Hand-over after the visit to a site-safety distributor.

They sell yellow plastic barrier chain for queues, aisles and closed areas. It now comes in cartons, where it tangles and the carton gets wet. They want a chain dispenser bucket: staff carry it to the spot, pull out what they need, cut it, and put the free end where it cannot fall back inside.

**What it must do**
- Hold one continuous 36.6 m (120 ft) length, as they catalogue it. The chain must take the usual 2 inch connecting links and post hooks: links 52 to 55 mm long, 29 to 34 mm wide, bar no thicker than 8 mm.
- Weigh no more than 5.5 kg full. It is carried in one hand and swung into vans, so allow 150 N on the handle.
- Fit a van rack bay 300 x 300 mm and 380 mm high with the handle down. Laid on its side on a van floor, it must not roll.
- Pay out to a gloved hand without opening the bucket.
- Keep hold of the parked end when someone tugs the chain with 80 N, along the top or straight away from it.
- Stay shut upside down with all its chain, yet open by hand for refilling.
- Work outdoors in sun and rain, from -20 to +45 °C.

**Supply**
- 30,000 filled buckets a year.
- Empty buckets reach the packing bench nested. Each may add at most 80 mm to the stack and must lift out freely.
- Factory cost: 12 euros filled, chain included.

The maker is a plastics moulder. It has no metalworking, and two people per shift do all the fitting and packing, so nobody can link chain by hand.

**Design reasoning**

**Thirty-six metres in a heap**

The chain is most of this product, so I start there. I draw a link 53 x 32 mm with a bar 7.7 mm wide and 7 mm thick, inside the trade sizes. Links pitch at just under 38 mm, so 36.6 m takes about 970 of them. Each has about 4.4 cm³ of plastic. In HDPE that is 4.2 g, or 4.1 kg and 40 N for the full length.

The cost aim settles the material. Nylon chain would weigh about 4.8 kg, and at roughly 3 euros a kilo the resin alone would pass 12 euros. Polypropylene is cheap too, but common grades turn brittle near freezing. HDPE stays tough at -20 °C, and a UV stabiliser goes in with the colour.

The links hold 4.3 litres of solid plastic. I assume that a loose heap is one third plastic, so it needs about 13 litres. A pail 330 mm high and 211 mm across the base gives 15.3 litres brimful and about 14.8 under the lid's deck.

Round or square? A round pail of this volume and height would average 246 mm across, against 220 mm for the square one. Both fit the rack bay, but the round one rolls on a van floor. I take the square, with corner radii of about 38 mm.

**Nesting and wall**

A flange 258 mm up lands on the rim of the pail below, so each nested pail adds 330 - 258 = 72 mm. The walls must still be apart at that point. With 2.2 degrees of taper the lower pail has widened by 72 x tan 2.2° = 2.8 mm a side, which leaves 0.9 mm after the 1.9 mm wall. Below about 1.5 degrees the walls would wedge first.

The pail is injection moulded from the middle of its floor. The longest flow, out to a corner and up, is about 463 mm, or 244 wall thicknesses. I want to stay under 250, so 1.9 mm is close to the thinnest wall I can use. A 5 mm foot ring keeps the loaded floor and the gate mark off the ground. Rain drains through eight 8 mm holes in the floor, too small for a link, and out by a gap 20 mm wide and 3 mm high in each side of the ring.

**Getting chain out, and keeping its end out**

An outlet low in the wall would have the heap leaning on it, and would spill when the pail is laid on that side. I put a plain 50 mm hole in the lid. A 32 mm wide link passes easily, but a 53 mm long one cannot come through broadside, so links line up and clumps stay behind. The edge is rounded 0.7 mm on both faces.

The free end needs a catch. An open hook would drop its link when the pail tips, so I close it with a sprung tongue that ends 4 mm behind the hook's tip. To admit a 7 mm bar, the tongue's end must drop about 6.8 mm. Over its 25 mm length and 1.5 mm root that is a strain of 1.5 x 1.5 x 6.8 / 25² = 2.4%, which nylon takes repeatedly.

I could mould the hook into the lid, but then it would be HDPE and could not turn. Pulled straight off the lid with 30 N, the shank just past the tongue's post sees 30 x 29.5 / 28 = 32 MPa. HDPE yields at about 25 MPa, moist nylon at about 40. So the hook is a separate PA6 piece that swivels on a 10 mm stem. A nylon horseshoe washer, 22 mm across, slides into the stem's neck behind the deck. It needs no screw and no tool.

**A lid that holds upside down and still opens**

Square walls this thin bow inward between the corners, so a snap on the outside alone could let go. The lid grips the rim from both sides. A ledge on each straight side catches 0.9 mm under the rim bead, and a lip stands 0.1 mm inside the mouth to stop the wall retreating. The ledges seat at 35 degrees, which lets the lid strip off its mould core and peel off the pail. A ledge running right round would hold more, but would leave nowhere to start; I leave the corners free for prying. Two slots in each side of the skirt let it spread.

The deck is sunk 9 mm. That lowers the hook, whose top stands 13 mm above the rim.

**Carrying**

A wire handle would have to be bought in, so the bail is an HDPE strap, 14 x 1.6 mm, with a deeper grip at the middle. It hangs on the pail and not on the lid, so the carrying load bypasses the snap. At 150 N each 7 mm stud carries 75 N about 1.9 mm from its root: 142 / 33.7 = 4.2 MPa in bending. The stud's 10 mm button enters a keyhole in a box-shaped ear. The stud then clicks up through a 6.6 mm throat, and the load pulls it away from that throat.

**Twenty-nine million links**

30,000 pails need 29 million links a year. They have to leave the mould already linked, 16 to a shot, with the last link of one shot lying in the tool for the next. That is 1.8 million shots. At about 40 seconds each it comes to 20,000 press hours, or three to four tools. The tool is in quarters that draw at 45 degrees, which is why the bars have flats inside at 44 degrees. At this volume the other five pieces are injection moulded as well, with the colour in the resin. Nothing is bought in except resin.

**Order of assembly**

Spring the bail over the ears and click it up. Push the hook through the lid and slide the washer in behind; this must come before the lid is closed. Feed in the chain, lead its end up through the hole, press the lid down on all four sides, and clip a link on the hook. Whether two people a shift can do this and the packing for 30,000 pails a year isn't shown; the work must be timed.

**Against the brief**

- *Chain:* link sizes met, at 53 x 32 mm with a 7.7 mm bar. That all 970 links, about 36.6 m, fit under the lid rests on my guess of a heap one third solid, and is to be tested.
- *Mass:* met dry. 4.1 kg of chain, 0.60 of pail, 0.15 of lid and a little for the rest make about 4.9 kg.
- *Rack bay:* met. 259 mm over the bail's ends, about 270 mm the other way with the bail hanging, 345 mm to the top of the hook.
- *No rolling:* met by the flat sides, 135 mm wide at the foot and 156 mm at the rim.
- *Handle, 150 N:* to be tested. The studs see 4.2 MPa where HDPE yields at about 25, but the strap's shoulders bend as the load straightens them, and that stress has still to be worked out.
- *Paying out:* to be tested. A nearly empty pail weighs only 0.8 kg and has to be held down.
- *80 N tug on the parked end:* along the lid the shank sees about 30 MPa, wherever the hook can turn to the pull. Moist nylon's 40 MPa is for room temperature and falls by +45 °C, so a hot day isn't covered yet; the stouter shank must be sized on the hot value. The hook turns 114 degrees each way and then meets the rim; beyond that, and how the pail's thin rim takes the side load, is to be tested. **Missed straight off the lid**, where 80 N would give 84 MPa. I rate the hook at 30 N that way, in mild weather only. The full pail weighs 48 N, so it must never be lifted by the chain, but someone will, and could drop it on a foot. The shank's section modulus must grow from 28 to at least 28 x 80 / 30 = 75 mm³, which makes a much bulkier hook, and the washer, deck and lid's grip must be tested at 80 N too. The model below still has the slim hook; this and the links per shot hold up release.
- *Shut upside down, open by hand:* to be tested. The chain puts 40 N on the lid; how much it holds, and how hard a corner is to pry up, must be measured. Nothing drawn keeps the chain from running out of the open hole, which needs a cover if it does.
- *Sun and cold:* to be tested.
- *Rain:* to be tested. It enters by the lid's hole and leaves through the floor, which will wet the van. In a closed floor 0.6 litres would stand about 21 mm deep among the links, take a full pail past 5.5 kg and lock the chain in ice. With the drain holes I allow for 3 mm of water on the floor, 208 x 208 x 3 mm = 0.13 litres, and a 0.1 mm film on the chain's 2.6 m², 0.26 litres. That makes 4.9 + 0.4 = 5.3 kg, close enough to 5.5 that a soaked pail must be weighed. Frost can still grip the lowest links, and whether a pull frees them must be tried.
- *Nesting:* 72 mm a pail is met, before the bail is fitted. Lifting out freely rests on 0.9 mm between walls that may bow, and is to be tried on moulded pails.
- *Cost:* not costed in full. HDPE chain, moulded linking and snap fits serve it, but 20,000 press hours are 40 minutes a pail, some 17 euros at an assumed 25 euros an hour: **missed**. Each shot must yield several times as many links, and that larger tool has to be costed.

Some weak spots stay. The hole is always open, so rain gets in. The chain's inner end is not anchored and can be pulled right out. The hook stands above the rim, so filled pails cannot be stacked on one another. A cover, an anchor and a lower hook aren't in the model; the distributor has yet to be asked which are needed.

design.py (build123d, millimetres) builds the pieces and their assembly, and ends with product, the parts list, where each made piece names the folder of its shop programs. Its other words: bodies: what moves as one, the first standing still; joins: how the copies of a body hold; joints: a tree, each at 0 in the pose drawn; after: joints that move first; holds_by: the pair that keeps a setting, or hand, or load; flexible: thin and springy; order: each copy with the way it comes from, and how far; show: about six seconds of the product at work; slack: loose by nature, but captive; limbs: a latch, tab or flap that bends as part of its piece; yearly: how many are made in a year; spec: the ratings, loads, sizes and flows of such a product.

FILE: design.py
from math import cos, radians, sin, sqrt, tan

from build123d import *


# Pail, upright on z = 0; half widths are from its axis
PAIL_H, BASE_HALF, PAIL_R, TAPER = 330, 105.5, 38, 2.2
PAIL_WALL, FOOT_H = 1.9, 5  # the foot ring keeps the loaded floor off the ground
DRAIN_D, DRAIN_AT, FOOT_GAP_W, FOOT_GAP_H = 8, 85, 20, 3  # rain leaves by holes in the floor and a gap in each side of the foot ring
GATE_D, GATE_PAD = 4, 1.2  # the sprues of pail and lid are drilled off, which leaves a dimple
CORNER = 78  # flange, mouth, bead and lid have their corner centres here
FLANGE_Z, FLANGE_HALF, FLANGE_T, FLANGE_R = 258, 125.5, 2.1, 1
BEAD_HALF, BEAD_H, BEAD_RAMP, MOUTH_LEAD = 121, 6, 2, 0.8
EAR_H, EAR_W, EAR_SPLAY, EAR_DRAFT, PIVOT_Z = 32, 28, 28, 2, 278
SOCKET_D, THROAT_W, ENTRY_D, ENTRY_AT = 7.4, 6.6, 10.4, 7.5  # keyhole: the bail's button goes in below and clicks up through the throat

# Lid, its top on z = 0
LID_H, SKIRT_HALF, TOP_HALF, RIM_R = 23, 125.5, 123, 2.5
WELL_HALF, GUTTER_DEPTH, DECK_HALF, DECK_DEPTH = 110, 12, 99, 9
RING_R, RING_W, RING_DEPTH, DIMPLE_R = 26, 10, 1.5, 9
SLOT_AT, SLOT_W, SLOT_TOP, SLOT_END = 47, 3, 1.2, 17
SLOT_PLACES = [Rot(Z=side) * Pos(0, y) for side in (0, 90, 180, 270) for y in (-SLOT_AT, SLOT_AT)]
HOLE_D, HOLE_Y, HOOK_Y = 50, -65, 84
LID_WALL, STEM_HOLE_D, SLOT_WEB, HOLE_EDGE_R = 1.7, 10.3, 0.9, 0.7
# On each straight side a ledge hooks under the bead, and a lip close inside the mouth holds the wall in it, so that the limber wall follows
# the lid however the two have shrunk. The corners have no ledge, and are peeled up by hand
CATCH, CATCH_ANGLE, LEDGE_L, LEDGE_RUNOUT = 0.9, 35, 140, 15
LIP_T, LIP_H, LIP_LEAD, LIP_PLAY, CORNER_PLAY = 1.3, 6, 0.7, 0.1, 0.5

# Bail: it turns about x and reaches along y
STRAP_W, STRAP_T, BAIL_HALF, LEG, DRAFT = 14, 1.6, 128, 80, 0.7
BOW = [(290, 13), (83, 66)]
PAD_D, PAD_T, PAD_L = 16, 3.4, 10
RIB_W, RIB_H = 5, 0.6
RIB_END, GRIP_END, MARKS = 0.67, 0.76, (0.26, 0.39, 0.54)  # shares of the way from pivot to crown
GRIP_DEPTH, GRIP_R, GRIP_ARC, GRIP_WALL, GRIP_RIB_PITCH = 8.5, 250, 18, 1.3, 26
RIDGES, RIDGE_ARC, RIDGE_R, RIDGE_H = 9, 15, 1.9, 1.2
STUD_D, BUTTON_D, BUTTON_T = 7, 10, 2.5

# Hook: the head's back on z = 0, the bend toward -y
HEAD_D, HEAD_T, HEAD_DOME, HOOK_W = 18, 3.8, 0.5, 5.5
SHANK_T, HEEL_T, HOOK_RIB_W, HOOK_RIB_H = 4, 5.8, 3.5, 2.5
BEND_Y, BEND_R, THROAT_R = -47, 11, 6
TIP_Y, TIP_Z, TIP_T = -36, 18.3, 2
POST_Y, POST_L, POST_H = -9.5, 5.5, 11
GUSSET_L = 4  # carries the shank's depth onto the head
TONGUE_T, TONGUE_TIP_T, TONGUE_BOW, TONGUE_END, TONGUE_OPEN = 1.5, 1, (-26, 14.8), (-40, 16.5), 21
BARB_L, BARB_H = 1.4, 0.8  # barbs on tongue and tip lock when a link bows the tongue outward
SWIVEL = 114  # each way, until the bend meets the lid's rim
STEM_D, NECK_D, STEM_BORE, KNOB_H, END_PLAY = 10, 7, 3, 3, 0.2  # the retainer slides into the stem's neck
RETAINER_D, RETAINER_T, SEAT_D, JAW_W, JAW_FLARE, RELIEF_W, BRIDGE = 22, 3, 7.2, 6.3, 15, 3, 4.5

# Link of heavy barrier chain, 2 inch trade size, along x
LINK_L, LINK_W, LINK_D = 53, 32, 7.7
LINK_T = 7  # the bar is a little flattened, as a thicker one would leave voids
FLAT_ANGLE, FLAT_CUT, FLAT_BLEND = 44, 0.1, 2  # flats inside the solid bars let the mould's quarters draw at 45 degrees
LINK_R, LINK_END = (LINK_W - LINK_D) / 2, (LINK_L - LINK_D) / 2  # of its centre line

TILT, BAIL_DOWN = 6.5, 44
PAIL_AT = Pos(0, PAIL_H, BASE_HALF * cos(radians(TILT))) * Rot(X=90 - TILT)
LID_AT = PAIL_AT * Pos(0, 0, PAIL_H + LID_WALL)
HOOK_AT = LID_AT * Pos(0, HOOK_Y, -DECK_DEPTH)
RETAINER_AT = HOOK_AT * Pos(0, 0, -LID_WALL - END_PLAY) * Rot(X=180)
BAIL_AT = PAIL_AT * Pos(0, 0, PIVOT_Z) * Rot(X=90 + BAIL_DOWN)

FULL = 40  # newtons that the full chain weighs
STORE_X, STORE_Z, FOLD, SLACK = -2, 257, 84, 0.4
FOLDS = [0, FOLD, *[-FOLD, -FOLD, 0, 0, FOLD, FOLD, 0, 0] * 2, -FOLD, 0]  # the turn before each stored link, going in
# The other links: centre, heading, dip and roll
RISING = [  # out through the hole
    (0.5, 37, 42, -85, -18, 90), (0.5, 6, 61, -108, -39, 177), (-9, -9, 89, -4, -88, 122), (-8, -10, 124, -20, -87, 8),
]
TAIL = [  # from the link on the hook to the free end
    (-1, -5.5, 157, -110, 70, -6), (-0.5, -19.5, 124.5, -101, 61, 91), (-3, -35.5, 92.5, -94, 65, -30), (-4, -52.5, 61, -90, 57, 97),
    (-6, -79, 36.5, -95, 35, 36), (-3.5, -111.5, 25.5, -81, 7, -13), (1, -145, 17, -81, 21, 41), (1, -179, 9.2, -99, 2, 155),
    (2, -207.5, 7.6, -75, 1, 18),
]
UPRIGHT = (Align.CENTER, Align.CENTER, Align.MIN)


def wall_half(z):
    return BASE_HALF + z * tan(radians(TAPER))


def tiers(*rows):
    """A solid through rounded squares: half width, corner radius, height."""
    with BuildPart() as solid:
        for half, r, z in rows:
            with BuildSketch(Plane.XY.offset(z)):
                RectangleRounded(2 * half, 2 * half, r)
        loft(ruled=True)
    return solid.part


def collar(*rows):
    return tiers(*[(half, half - CORNER, z) for half, z in rows])


def pail_body(inset, low, high):
    growth = (wall_half(PAIL_H) - CORNER - PAIL_R) / PAIL_H  # of the corner radius, up to the mouth
    return tiers(*[(wall_half(z) - inset, PAIL_R + growth * z - inset, z) for z in (low, high)])


def ear_box(inset):
    """The ear on +x, or with an inset the pocket in it, which opens toward the base."""
    with BuildPart() as box:
        for rise in (0, EAR_H - inset):
            lean = rise * tan(radians(EAR_DRAFT))
            front, back = FLANGE_HALF - inset - (lean / 3 if inset else 0), BASE_HALF
            side = EAR_W / 2 - inset - lean
            root = side + (FLANGE_HALF - back) * tan(radians(EAR_SPLAY))
            with BuildSketch(Plane.XY.offset(FLANGE_Z + rise)):
                Polygon((back, -root), (front, -side), (front, side), (back, root), align=None)
        loft(ruled=True)
        if not inset:
            split(bisect_by=Plane((FLANGE_HALF, 0, FLANGE_Z + EAR_H - 0.4), z_dir=(0.02, 0, 1)), keep=Keep.BOTTOM)
            fillet(box.edges().filter_by(lambda e: e.center().X > BASE_HALF + 1 and e.center().Z > FLANGE_Z + 1), 1)
    return box.part


def make_pail():
    root, mouth = BEAD_HALF - 5, wall_half(PAIL_H) - PAIL_WALL
    with BuildPart() as pail:
        body = add(pail_body(0, 0, PAIL_H))
        add(collar((FLANGE_HALF, FLANGE_Z), (FLANGE_HALF, FLANGE_Z + FLANGE_T), (root - 3, FLANGE_Z + FLANGE_T + 0.3)))
        fillet(pail.edges().filter_by_position(Axis.Z, FLANGE_Z + 1.5, FLANGE_Z + 3), FLANGE_R)
        with PolarLocations(0, 2):
            add(ear_box(0))
            add(ear_box(PAIL_WALL) - body, mode=Mode.SUBTRACT)
        with BuildSketch(*[Plane.YZ.shift_origin((0, 0, PIVOT_Z)).offset(side * FLANGE_HALF) for side in (-1, 1)]):
            Circle(SOCKET_D / 2)
            Rectangle(THROAT_W, ENTRY_AT, align=(Align.CENTER, Align.MAX))
            with Locations((0, -ENTRY_AT)):
                Circle(ENTRY_D / 2)
        extrude(amount=2 * PAIL_WALL, both=True, mode=Mode.SUBTRACT)
        bead = PAIL_H - BEAD_H  # ramped above, and chamfered below to seat on the lid's ledges
        seat = bead - CATCH * tan(radians(CATCH_ANGLE))
        add(collar((root, seat - 0.3), (BEAD_HALF - CATCH, seat), (BEAD_HALF, bead), (BEAD_HALF, bead + 1.2), (BEAD_HALF - BEAD_RAMP, PAIL_H)))
        add(pail_body(PAIL_WALL, FOOT_H + PAIL_WALL, PAIL_H), mode=Mode.SUBTRACT)
        add(collar((mouth - MOUTH_LEAD, PAIL_H - 3), (mouth + MOUTH_LEAD, PAIL_H)), mode=Mode.SUBTRACT)
        fillet(pail.edges().filter_by_position(Axis.Z, FOOT_H + 1, FOOT_H + 3), 2)
        foot, r = BASE_HALF - PAIL_WALL, PAIL_R - PAIL_WALL
        add(tiers((foot + 0.2, r, 0), (foot, r, FOOT_H)), mode=Mode.SUBTRACT)
        with Locations((0, 0, FOOT_H + PAIL_WALL)):  # the floor is thicker over its gate
            Cone(3 * GATE_D, GATE_D / 2, GATE_PAD, align=UPRIGHT)
        with Locations((0, 0, FOOT_H)):
            Cone(GATE_D / 2, 0, 0.3 * GATE_D, align=UPRIGHT, mode=Mode.SUBTRACT)
        with PolarLocations(DRAIN_AT, 8, 22.5):  # clear of the longest flow, out to the corners
            Cylinder(DRAIN_D / 2, 4 * FOOT_H, mode=Mode.SUBTRACT)
        with PolarLocations(BASE_HALF, 4):
            Box(4 * PAIL_WALL, FOOT_GAP_W, 2 * FOOT_GAP_H, mode=Mode.SUBTRACT)
    return pail.part


def skirt_half(z):
    return TOP_HALF - (SKIRT_HALF - TOP_HALF) * z / LID_H


def ledge():
    """The ledge on +x: a pad that touches the bead, a sloping face under it, a long lead-in, and ends that run out into the skirt."""
    root, nose, under = skirt_half(-SLOT_END) - LID_WALL, BEAD_HALF - CATCH, -LID_WALL - BEAD_H
    tip = under - CATCH * tan(radians(CATCH_ANGLE))
    with BuildPart() as bar:
        with BuildSketch(Plane.XZ):
            Polygon((BEAD_HALF + 1, -LID_WALL), (BEAD_HALF - 0.06, -LID_WALL), (BEAD_HALF, under), (nose, tip), (nose + 0.05, tip - 0.7),
                    (root, 1 - SLOT_END), align=None)
        extrude(amount=LEDGE_L / 2, both=True)
        with BuildSketch(Plane.XY), Locations((root, 0)):
            Trapezoid(LEDGE_L, root - nose + 0.1, LEDGE_RUNOUT, rotation=90, align=(Align.CENTER, Align.MIN))
        extrude(amount=-LID_H, mode=Mode.INTERSECT)
    return bar.part


def skirt_slot():
    """A slot in the skirt on +x. Inside, it runs on to the skirt's edge and leaves a thin web."""
    back = BEAD_HALF - CATCH - 0.2
    with BuildPart() as slot:
        with BuildSketch(Plane.XZ):
            Polygon((back, -SLOT_TOP), (SKIRT_HALF, -SLOT_TOP), (SKIRT_HALF, -SLOT_END), (skirt_half(-SLOT_END) - SLOT_WEB, -SLOT_END),
                    (SKIRT_HALF - SLOT_WEB, -LID_H), (back, -LID_H), align=None)
        extrude(amount=SLOT_W / 2, both=True)
    return slot.part


def make_lid():
    w, deck, gutter, inner = LID_WALL, -DECK_DEPTH, -GUTTER_DEPTH, CORNER + 10
    bead, mouth = BEAD_HALF + CORNER_PLAY, wall_half(PAIL_H) - PAIL_WALL - LIP_PLAY
    top = [(inner, deck), (DECK_HALF, deck), (DECK_HALF + 2.5, gutter), (WELL_HALF - 1.5, gutter), (WELL_HALF, 0), (TOP_HALF, 0), (SKIRT_HALF, -LID_H)]
    skirt = [(SKIRT_HALF - w, -LID_H), (bead, -w - BEAD_H), (bead - 0.2, -w)]
    lip = [(mouth, -w), (mouth - 0.17, -LIP_H), (mouth - LIP_LEAD, -w - LIP_H), (mouth - LIP_T + 0.1, -w - LIP_H), (mouth - LIP_T, -w)]
    well = [(WELL_HALF + 1.5, -w), (WELL_HALF, gutter - w), (DECK_HALF + 1.7, gutter - w), (DECK_HALF - 0.8, deck - w), (inner, deck - w)]
    with BuildSketch(Plane.XY.offset(deck)) as deck_edge:
        RectangleRounded(2 * inner, 2 * inner, inner - CORNER)
    with BuildPart() as lid:
        with BuildSketch(Plane.XZ) as rim:
            Polygon(*top, *skirt, *lip, *well, align=None)
            fillet(rim.vertices().group_by(Axis.Y)[-1], RIM_R)
            fillet(rim.vertices().filter_by(lambda v: DECK_HALF - 1 < v.X < WELL_HALF + 0.1 and v.Y < -5), 1.5)
        sweep(path=deck_edge.sketch.wire())
        extrude(deck_edge.sketch, amount=-w)
        Cylinder(RING_R + 2, 2 * LID_H, mode=Mode.SUBTRACT)
        with BuildSketch(Plane.XZ):  # ring and gate dimple
            low, crest = deck - RING_DEPTH, RING_R - RING_W
            line = [(0, low - 0.3 * GATE_D), (GATE_D / 2, low), (DIMPLE_R / 2, low), (DIMPLE_R, deck), (crest, deck), (crest + 3, low),
                    (RING_R - 4, low), (RING_R, deck), (RING_R + 2, deck)]
            Polygon(*line, *[(r, z - w) for r, z in line[:1:-1]], (0, low - w - GATE_PAD), align=None)
        revolve(axis=Axis.Z)
        with PolarLocations(0, 4):
            add(ledge())
        with Locations(*SLOT_PLACES):
            add(skirt_slot(), mode=Mode.SUBTRACT)
        with Locations((0, HOOK_Y)):
            Hole(STEM_HOLE_D / 2)
        with Locations((0, HOLE_Y)):
            Hole(HOLE_D / 2)
        fillet(lid.edges(Select.LAST).filter_by(GeomType.CIRCLE), HOLE_EDGE_R)
    return lid.part


def half_bow(out=0):
    """The strap's centre line from the pivot on +x to the crown, or a line that far outside it."""
    rest = 90 - sum(angle for _, angle in BOW)
    with BuildLine() as line:
        end = Line((BAIL_HALF + out, 0), (BAIL_HALF + out, LEG))
        for r, angle in BOW:
            end = JernArc(end @ 1, end % 1, r + out, angle)
        JernArc(end @ 1, end % 1, (end @ 1).X / sin(radians(rest)), rest)
    return line.wire()


def make_bail():
    bow, t, h = half_bow(), STRAP_T / 2, STRAP_W / 2
    lean, crown = h * tan(radians(DRAFT)), (bow @ 1).Y
    band_centre = (0, crown - GRIP_DEPTH - GRIP_R)
    with BuildPart() as grip:  # a ridged band on a web, with pockets in its flanks
        with BuildSketch() as plan:
            with BuildLine():
                add(bow.trim(GRIP_END, 1))
                band = CenterArc(band_centre, GRIP_R, 90, -GRIP_ARC / 2)
                Line(band @ 1, bow @ GRIP_END)
                mirror(about=Plane.YZ)
            make_face()
        extrude(amount=h - 0.2, dir=(0, 0, 1), taper=DRAFT)
        with Locations(band_centre), PolarLocations(GRIP_R + RIDGE_R - RIDGE_H, RIDGES, 90 - RIDGE_ARC / 2, RIDGE_ARC, endpoint=True):
            Cone(RIDGE_R, RIDGE_R - lean, h - 0.2, align=UPRIGHT)
        with BuildSketch(Plane.XY.offset(t)):
            add(plan.sketch)
            offset(amount=-GRIP_WALL, kind=Kind.INTERSECTION)
            with GridLocations(GRIP_RIB_PITCH, 1, 3, 1):
                Rectangle(STRAP_T, 3 * crown, mode=Mode.SUBTRACT)
        extrude(amount=h, dir=(0, 0, 1), taper=-DRAFT, mode=Mode.SUBTRACT)
    with BuildPart() as pad:  # the strap's thick, round end
        with BuildSketch(), Locations((BAIL_HALF - PAD_T / 2, 0)):
            Polygon((0, -PAD_D), (PAD_T, -PAD_D), (PAD_T, PAD_L), (PAD_T / 2, PAD_L + 4), (0, PAD_L), align=None)
        extrude(amount=PAD_D, taper=DRAFT)
        with BuildSketch(Plane.YZ):
            Circle(PAD_D / 2)
            Polygon((0, 0), (PAD_L + 4, 0), (PAD_L + 4, h - 0.5), (PAD_L, PAD_D / 2), (0, PAD_D / 2), align=None)
        extrude(amount=2 * BAIL_HALF, mode=Mode.INTERSECT)
    with BuildPart() as stud:  # its button turns behind the ear's wall
        behind = Plane.YZ.offset(FLANGE_HALF - PAIL_WALL - 0.6)
        with BuildSketch(behind):
            Circle(BUTTON_D / 2)
        extrude(amount=-BUTTON_T, taper=20)
        with BuildSketch(behind):
            Circle(STUD_D / 2)
        extrude(amount=BAIL_HALF - behind.origin.X)
    with BuildPart() as bail:
        with BuildSketch(Plane.XZ), Locations((BAIL_HALF, 0)):
            Polygon((-t, 0), (t, 0), (t - lean, h), (lean - t, h), align=None)
        sweep(path=bow)
        with BuildSketch(Plane.XZ), Locations((BAIL_HALF, 0)):  # low rib along the outside
            Polygon((0, 0), (t + RIB_H, 0), (t + RIB_H - 0.1, RIB_W / 5), (0, RIB_W), align=None)
        sweep(path=bow.trim(0, RIB_END))
        add(pad.part)
        with Locations(*[half_bow(-t / 2) @ share for share in MARKS]):  # small ribs across the inside
            Cone(t, t - lean, h - 0.5, align=UPRIGHT)
        mirror(about=Plane.YZ)
        add(grip.part)
        mirror(about=Plane.XY)
        add([stud.part, stud.part.mirror(Plane.YZ)])
    return bail.part


def make_hook():
    root, spring, rib = POST_Y - POST_L, POST_H - TONGUE_T, SHANK_T + HOOK_RIB_H  # where the tongue leaves the post
    (bow_y, bow_z), (end_y, end_z) = TONGUE_BOW, TONGUE_END
    with BuildPart() as hook:
        with BuildSketch(Plane.YZ) as side:
            with BuildLine():
                Polyline((BEND_Y, 0), (POST_Y + GUSSET_L, 0), (POST_Y + GUSSET_L, HEAD_T), (POST_Y, rib), (POST_Y, POST_H), (root, POST_H))
                ThreePointArc((root, POST_H), TONGUE_BOW, (end_y + BARB_L, end_z))
                Polyline((end_y + BARB_L, end_z), (end_y + BARB_L, end_z + BARB_H), (end_y + BARB_L / 2, end_z + BARB_H), TONGUE_END, (end_y, end_z - TONGUE_TIP_T))
                ThreePointArc((end_y, end_z - TONGUE_TIP_T), (bow_y, bow_z - (TONGUE_T + TONGUE_TIP_T) / 2), (root, spring))
                ThreePointArc((root, spring), (root + 2, (spring + rib) / 2), (root, rib))
                Polyline((root, rib), (root - HOOK_RIB_H, SHANK_T), (TIP_Y, SHANK_T), (BEND_Y, HEEL_T))
                ThreePointArc((BEND_Y, HEEL_T), (BEND_Y - THROAT_R, BEND_R - 0.5), (BEND_Y, TIP_Z - 0.5))
                Polyline((BEND_Y, TIP_Z - 0.5), (end_y, TIP_Z), (TIP_Y - BARB_L, TIP_Z), (TIP_Y - BARB_L, TIP_Z - BARB_H),
                         (TIP_Y - BARB_L + 0.5, TIP_Z - BARB_H), (TIP_Y, TIP_Z - 0.2), (TIP_Y, TIP_Z + TIP_T), (BEND_Y, 2 * BEND_R))
                ThreePointArc((BEND_Y, 2 * BEND_R), (BEND_Y - BEND_R, BEND_R), (BEND_Y, 0))
            make_face()
            for corner, r in ((POST_Y, POST_H), 1), ((POST_Y, rib), 1.5), ((TIP_Y, TIP_Z + TIP_T), 1), ((BEND_Y, 2 * BEND_R), 8):
                fillet(side.vertices().sort_by_distance((*corner, 0))[0], r)
        extrude(amount=HOOK_W / 2, both=True)
        fillet([face.edges().sort_by_distance((0, BEND_Y - 2 * BEND_R, BEND_R))[0] for face in hook.faces().filter_by(Axis.X)], 0.8)
        with BuildSketch(Plane.YZ):  # rib along the shank
            Polygon((root, 1), (root, rib), (end_y + 8, rib), (end_y, HEEL_T), (BEND_Y, HEEL_T), (BEND_Y, 1), align=None)
        extrude(amount=HOOK_RIB_W / 2, both=True)
        with BuildSketch(Plane.XZ):  # the head; behind it a cored stem with a neck and a knob
            rim, stem, neck, bore = HEAD_D / 2, STEM_D / 2, NECK_D / 2, STEM_BORE / 2
            knob = -LID_WALL - END_PLAY - RETAINER_T
            with BuildLine():
                dome = TangentArc((0, HEAD_T + HEAD_DOME), (rim - 0.6, HEAD_T), tangent=(1, 0))
                Polyline(dome @ 1, (rim, HEAD_T - 0.6), (rim, 0.1), (stem, 0), (stem, -LID_WALL), (neck, -LID_WALL), (neck, knob), (stem, knob),
                         (stem, knob - KNOB_H + 1), (stem - 1, knob - KNOB_H), (bore, knob - KNOB_H), (bore - 0.1, 1), (0, 1), dome @ 0)
            make_face()
        revolve(axis=Axis.Z)
    return hook.part


def make_retainer():
    """A horseshoe washer: its jaws spread over the stem's neck and close behind it, and the knob bears on its face."""
    with BuildPart() as retainer:
        with BuildSketch() as plan:
            Circle(RETAINER_D / 2)
            Circle(SEAT_D / 2, mode=Mode.SUBTRACT)
            with Locations((0, -sqrt(SEAT_D ** 2 - JAW_W ** 2) / 2 + 0.05)):
                Trapezoid(JAW_W + RETAINER_D * tan(radians(JAW_FLARE)), RETAINER_D / 2, 90 - JAW_FLARE, align=(Align.CENTER, Align.MAX), mode=Mode.SUBTRACT)
            SlotOverall(RETAINER_D - 2 * BRIDGE, RELIEF_W, rotation=90, mode=Mode.SUBTRACT)
            fillet(plan.vertices().group_by(Axis.Y)[0], 1.5)
        extrude(amount=RETAINER_T)
    return retainer.part


def make_link():
    with BuildSketch() as oval:
        SlotOverall(2 * LINK_END, 2 * LINK_R)
    with BuildSketch() as eye:
        SlotOverall(LINK_L - 2 * (LINK_D - FLAT_CUT), LINK_W - 2 * (LINK_D - FLAT_CUT))
    with BuildPart() as link:
        with BuildSketch(Plane.YZ), Locations((LINK_R, 0)):
            Ellipse(LINK_D / 2, LINK_T / 2)
        sweep(path=oval.wire())
        for side in (-1, 1):  # the flats run out toward the crowns
            for up in (-1, 1):
                extrude(eye.sketch, LINK_D, dir=(0, side, up * tan(radians(FLAT_ANGLE))), mode=Mode.SUBTRACT)
        fillet(link.edges().filter_by(lambda e: abs((e @ 0.5).Z) > LINK_D / 4 and e.length > 2 * LINK_D), FLAT_BLEND)
    return link.part

def link_places():
    """Every link from the inner end to the free end. The stored ones stand upright and lie flat in turn."""
    wall = PAIL_AT * Pos(STORE_X, PAIL_WALL - wall_half(STORE_Z), STORE_Z) * Rot(X=TAPER - 90) * Rot(Z=90)
    node, stored = wall * Pos(0, 0, LINK_W / 2 + 0.1), []
    for n, turn in enumerate(FOLDS):
        half = LINK_END + LINK_R - LINK_D - SLACK if n % 2 else LINK_END - LINK_R
        middle = node * Rot(Z=turn) * Pos(half, 0, 0)
        stored.insert(0, middle * Rot(X=90 if n % 2 else 0))
        node = middle * Pos(half, 0, 0)
    return stored + [Pos(x, y, z) * Rot(Z=heading) * Rot(Y=dip) * Rot(X=roll) for x, y, z, heading, dip, roll in RISING + TAIL]


LINKS = link_places()


if __name__ == "__main__":
    link = make_link()
    assembly = Compound(children=[
        PAIL_AT * make_pail(),  # Pail-1
        LID_AT * make_lid(),  # Lid-1
        BAIL_AT * make_bail(),  # Bail-1
        HOOK_AT * make_hook(),  # Hook-1
        RETAINER_AT * make_retainer(),  # Retainer-1
        *[place * link for place in LINKS],  # Chain link
    ])

LIFTED = (85, 25, 5, -15, 15, 0, 0, 0)

DRAWN = [
    (-14, -1, 3, -2, 5, -5, 2, -5, 5, 23, 15, -3, 3, -16, 7, -6, -8, 9, 13, -28, 4, 4, 9),
    (-17, -2, 6, -2, 4, -9, 3, -5, 5, 28, 19, -3, 9, -24, 3, 0, 1, 9, 11, -29, 3, 5, 14),
    (-9, -5, 6, 2, 2, -10, 9, -5, -1, 21, 13, -39, 18, -16, 30, 12, 6, 13, 5, -14, 8, -10, 7),
    (-2, -19, 5, 14, 9, -21, 15, -22, -14, 17, 9, -65, 14, -12, 50, 14, 7, 13, 0, -4, 7, -18, 6),
    (0, -17, 4, 15, 23, -19, 16, -48, -43, 54, -7, -48, 12, -20, 58, 15, 9, 14, -2, -5, 6, -21, 5),
]
ASIDE = {"link 14": 25, "link 16": -27, "link 17": 24, "link 20": -49, "link 22": -6}
FOLDED = (11, 12, 18)
chain = [f"Chain link-{n + 1}" for n in range(len(LINKS))]
moving = range(len(LINKS) - len(DRAWN[0]), len(LINKS))


def point(frame, *at):
    return list((frame * Pos(*at)).position)


def way(frame, *along):
    return list((frame * Pos(*along)).position - frame.position)


def links_at(angles):
    return {f"link {n + 1}": angle for n, angle in zip(moving[-len(angles):], angles)}


def link_hinge(n):
    """Link n swings on the one before it, once the chain is off the hook: a rounded end of one runs through the other, about its own centre."""
    link, other = sorted(LINKS[n - 1:n + 1], key=lambda place: -abs(place.z_axis.direction.X))
    if n < len(FOLDS):  # a fold opens sideways, a straight run lifts
        link, other = sorted((link, other), key=lambda place: abs(place.z_axis.direction.Z), reverse=bool(FOLDS[-n]))
    ends = [link * Pos(x, 0, 0) for x in (LINK_R - LINK_END, LINK_END - LINK_R)]
    end = min(ends, key=lambda place: (place.position - other.position).length)
    return {"name": f"link {n + 1}", "type": "hinge", "on": f"link {n}" if n > moving[0] else "pail", "moves": f"link {n + 1}",
            "at": list(end.position), "axis": way(end, 0, 0, 1), "slack": True, "after": ASIDE if n + 1 in FOLDED else links_at(DRAWN[3])}


out, back = way(LID_AT, 0, 0, 1), way(LID_AT, 0, 0, -1)
threaded = [{"put": [name], "in_place": "threaded"} for name in chain]
swing = [{"move": move, "seconds": 0.6} for move in (links_at(LIFTED), {"bail": 75}, {"bail": 0}, links_at([0] * len(LIFTED)))]
draw = [{"move": {"tongue": TONGUE_OPEN if n < 2 else 0, **links_at(angles)}, "seconds": 0.8} for n, angles in enumerate(DRAWN)]
product = {
    "name": "Dispensing pail with plastic barrier chain",
    "yearly": 30000,
    "pieces": {
        "Pail": {"folder": "pail", "material": "HDPE", "finish": "#b2b1a8 plastic"},
        "Lid": {"folder": "lid", "material": "HDPE", "finish": "#009645 plastic"},
        "Bail": {"folder": "bail", "material": "HDPE", "finish": "white plastic", "flexible": True},
        "Hook": {"folder": "hook", "material": "PA6", "finish": "black plastic"},
        "Retainer": {"folder": "retainer", "material": "PA6", "finish": "black plastic"},
        "Chain link": {"folder": "chain_link", "material": "HDPE", "finish": "#fad60c plastic"},
    },
    "bodies": {"pail": ["Pail-1"], "bail": ["Bail-1"], "hook": ["Hook-1", "Retainer-1"], **{f"link {n + 1}": [chain[n]] for n in moving}},
    "joins": [["Lid-1", "Pail-1", "snap"], ["Retainer-1", "Hook-1", "snap"], [chain[0], "Pail-1", "rests"],
              *[[chain[n - 1], chain[n], "linked"] for n in range(1, moving[0])]],  # the innermost links are as loose as the rest
    "joints": [
        # Clear of floor and chain, the bail swings 140 degrees each way from upright, until it meets the pail
        {"name": "bail", "type": "hinge", "on": "pail", "moves": "bail", "at": point(BAIL_AT, 0, 0, 0), "axis": [-1, 0, 0], "slack": True},
        {"name": "swivel", "type": "hinge", "on": "pail", "moves": "hook", "at": point(HOOK_AT, 0, 0, 0), "axis": out, "range": [-SWIVEL, SWIVEL],
         "after": links_at(DRAWN[-1]), "holds_by": "hand"},  # the hook turns freely on its stem, and follows the chain's pull
        *[link_hinge(n) for n in moving],
    ],
    "limbs": [{"name": "tongue", "of": "Hook-1", "box": [[-HOOK_W, TONGUE_END[0] - 1, POST_H - 2], [HOOK_W, POST_Y - POST_L, TIP_Z - BARB_H - 0.1]],
               "at": point(HOOK_AT, 0, POST_Y - POST_L, POST_H - TONGUE_T / 2), "axis": [1, 0, 0], "range": [0, TONGUE_OPEN]}],
    "order": [
        {"put": ["Lid-1"]},
        {"put": ["Hook-1"], "from": out, "travel": 20},
        {"put": ["Retainer-1"], "path": [way(HOOK_AT, 0, -RETAINER_D, 0), way(HOOK_AT, 0, 0, -20)]},
        {"group": "pail", "steps": [
            {"put": ["Pail-1"]},
            {"put": ["Bail-1"], "path": [way(PAIL_AT, 0, 0, -ENTRY_AT), way(BAIL_AT, 0, 150, 0)]},
            *threaded[:len(FOLDS)],  # the links are moulded through each other and fed in as one chain
        ]},
        {"put": ["@pail"], "from": back, "travel": 40},  # it is the lid that is pressed onto the standing pail
        *threaded[len(FOLDS):],  # the chain's end is led through the hole before the lid goes on
    ],
    "show": [*swing, {"move": {"tongue": TONGUE_OPEN}, "seconds": 0.4}, *draw],
    # The hook keeps the chain's end and is no handle: it takes 100 N along the lid, and off the lid a tug of more than the 20 N that pays chain out
    "spec": {"loads": [{"on": "Bail-1", "newtons": 200, "way": way(BAIL_AT, 0, 1, 0), "at": point(BAIL_AT, 0, (half_bow() @ 1).Y - GRIP_DEPTH, 0)},
                       {"on": "Hook-1", "newtons": 100, "way": way(HOOK_AT, 0, -1, 0), "at": point(HOOK_AT, 0, BEND_Y - THROAT_R, BEND_R)},
                       {"on": "Hook-1", "newtons": 30, "way": out, "at": point(HOOK_AT, 0, BEND_Y, TIP_Z)},
                       {"on": "Lid-1", "newtons": FULL, "way": out, "at": point(LID_AT, 0, 0, -DECK_DEPTH - LID_WALL)}]},
}
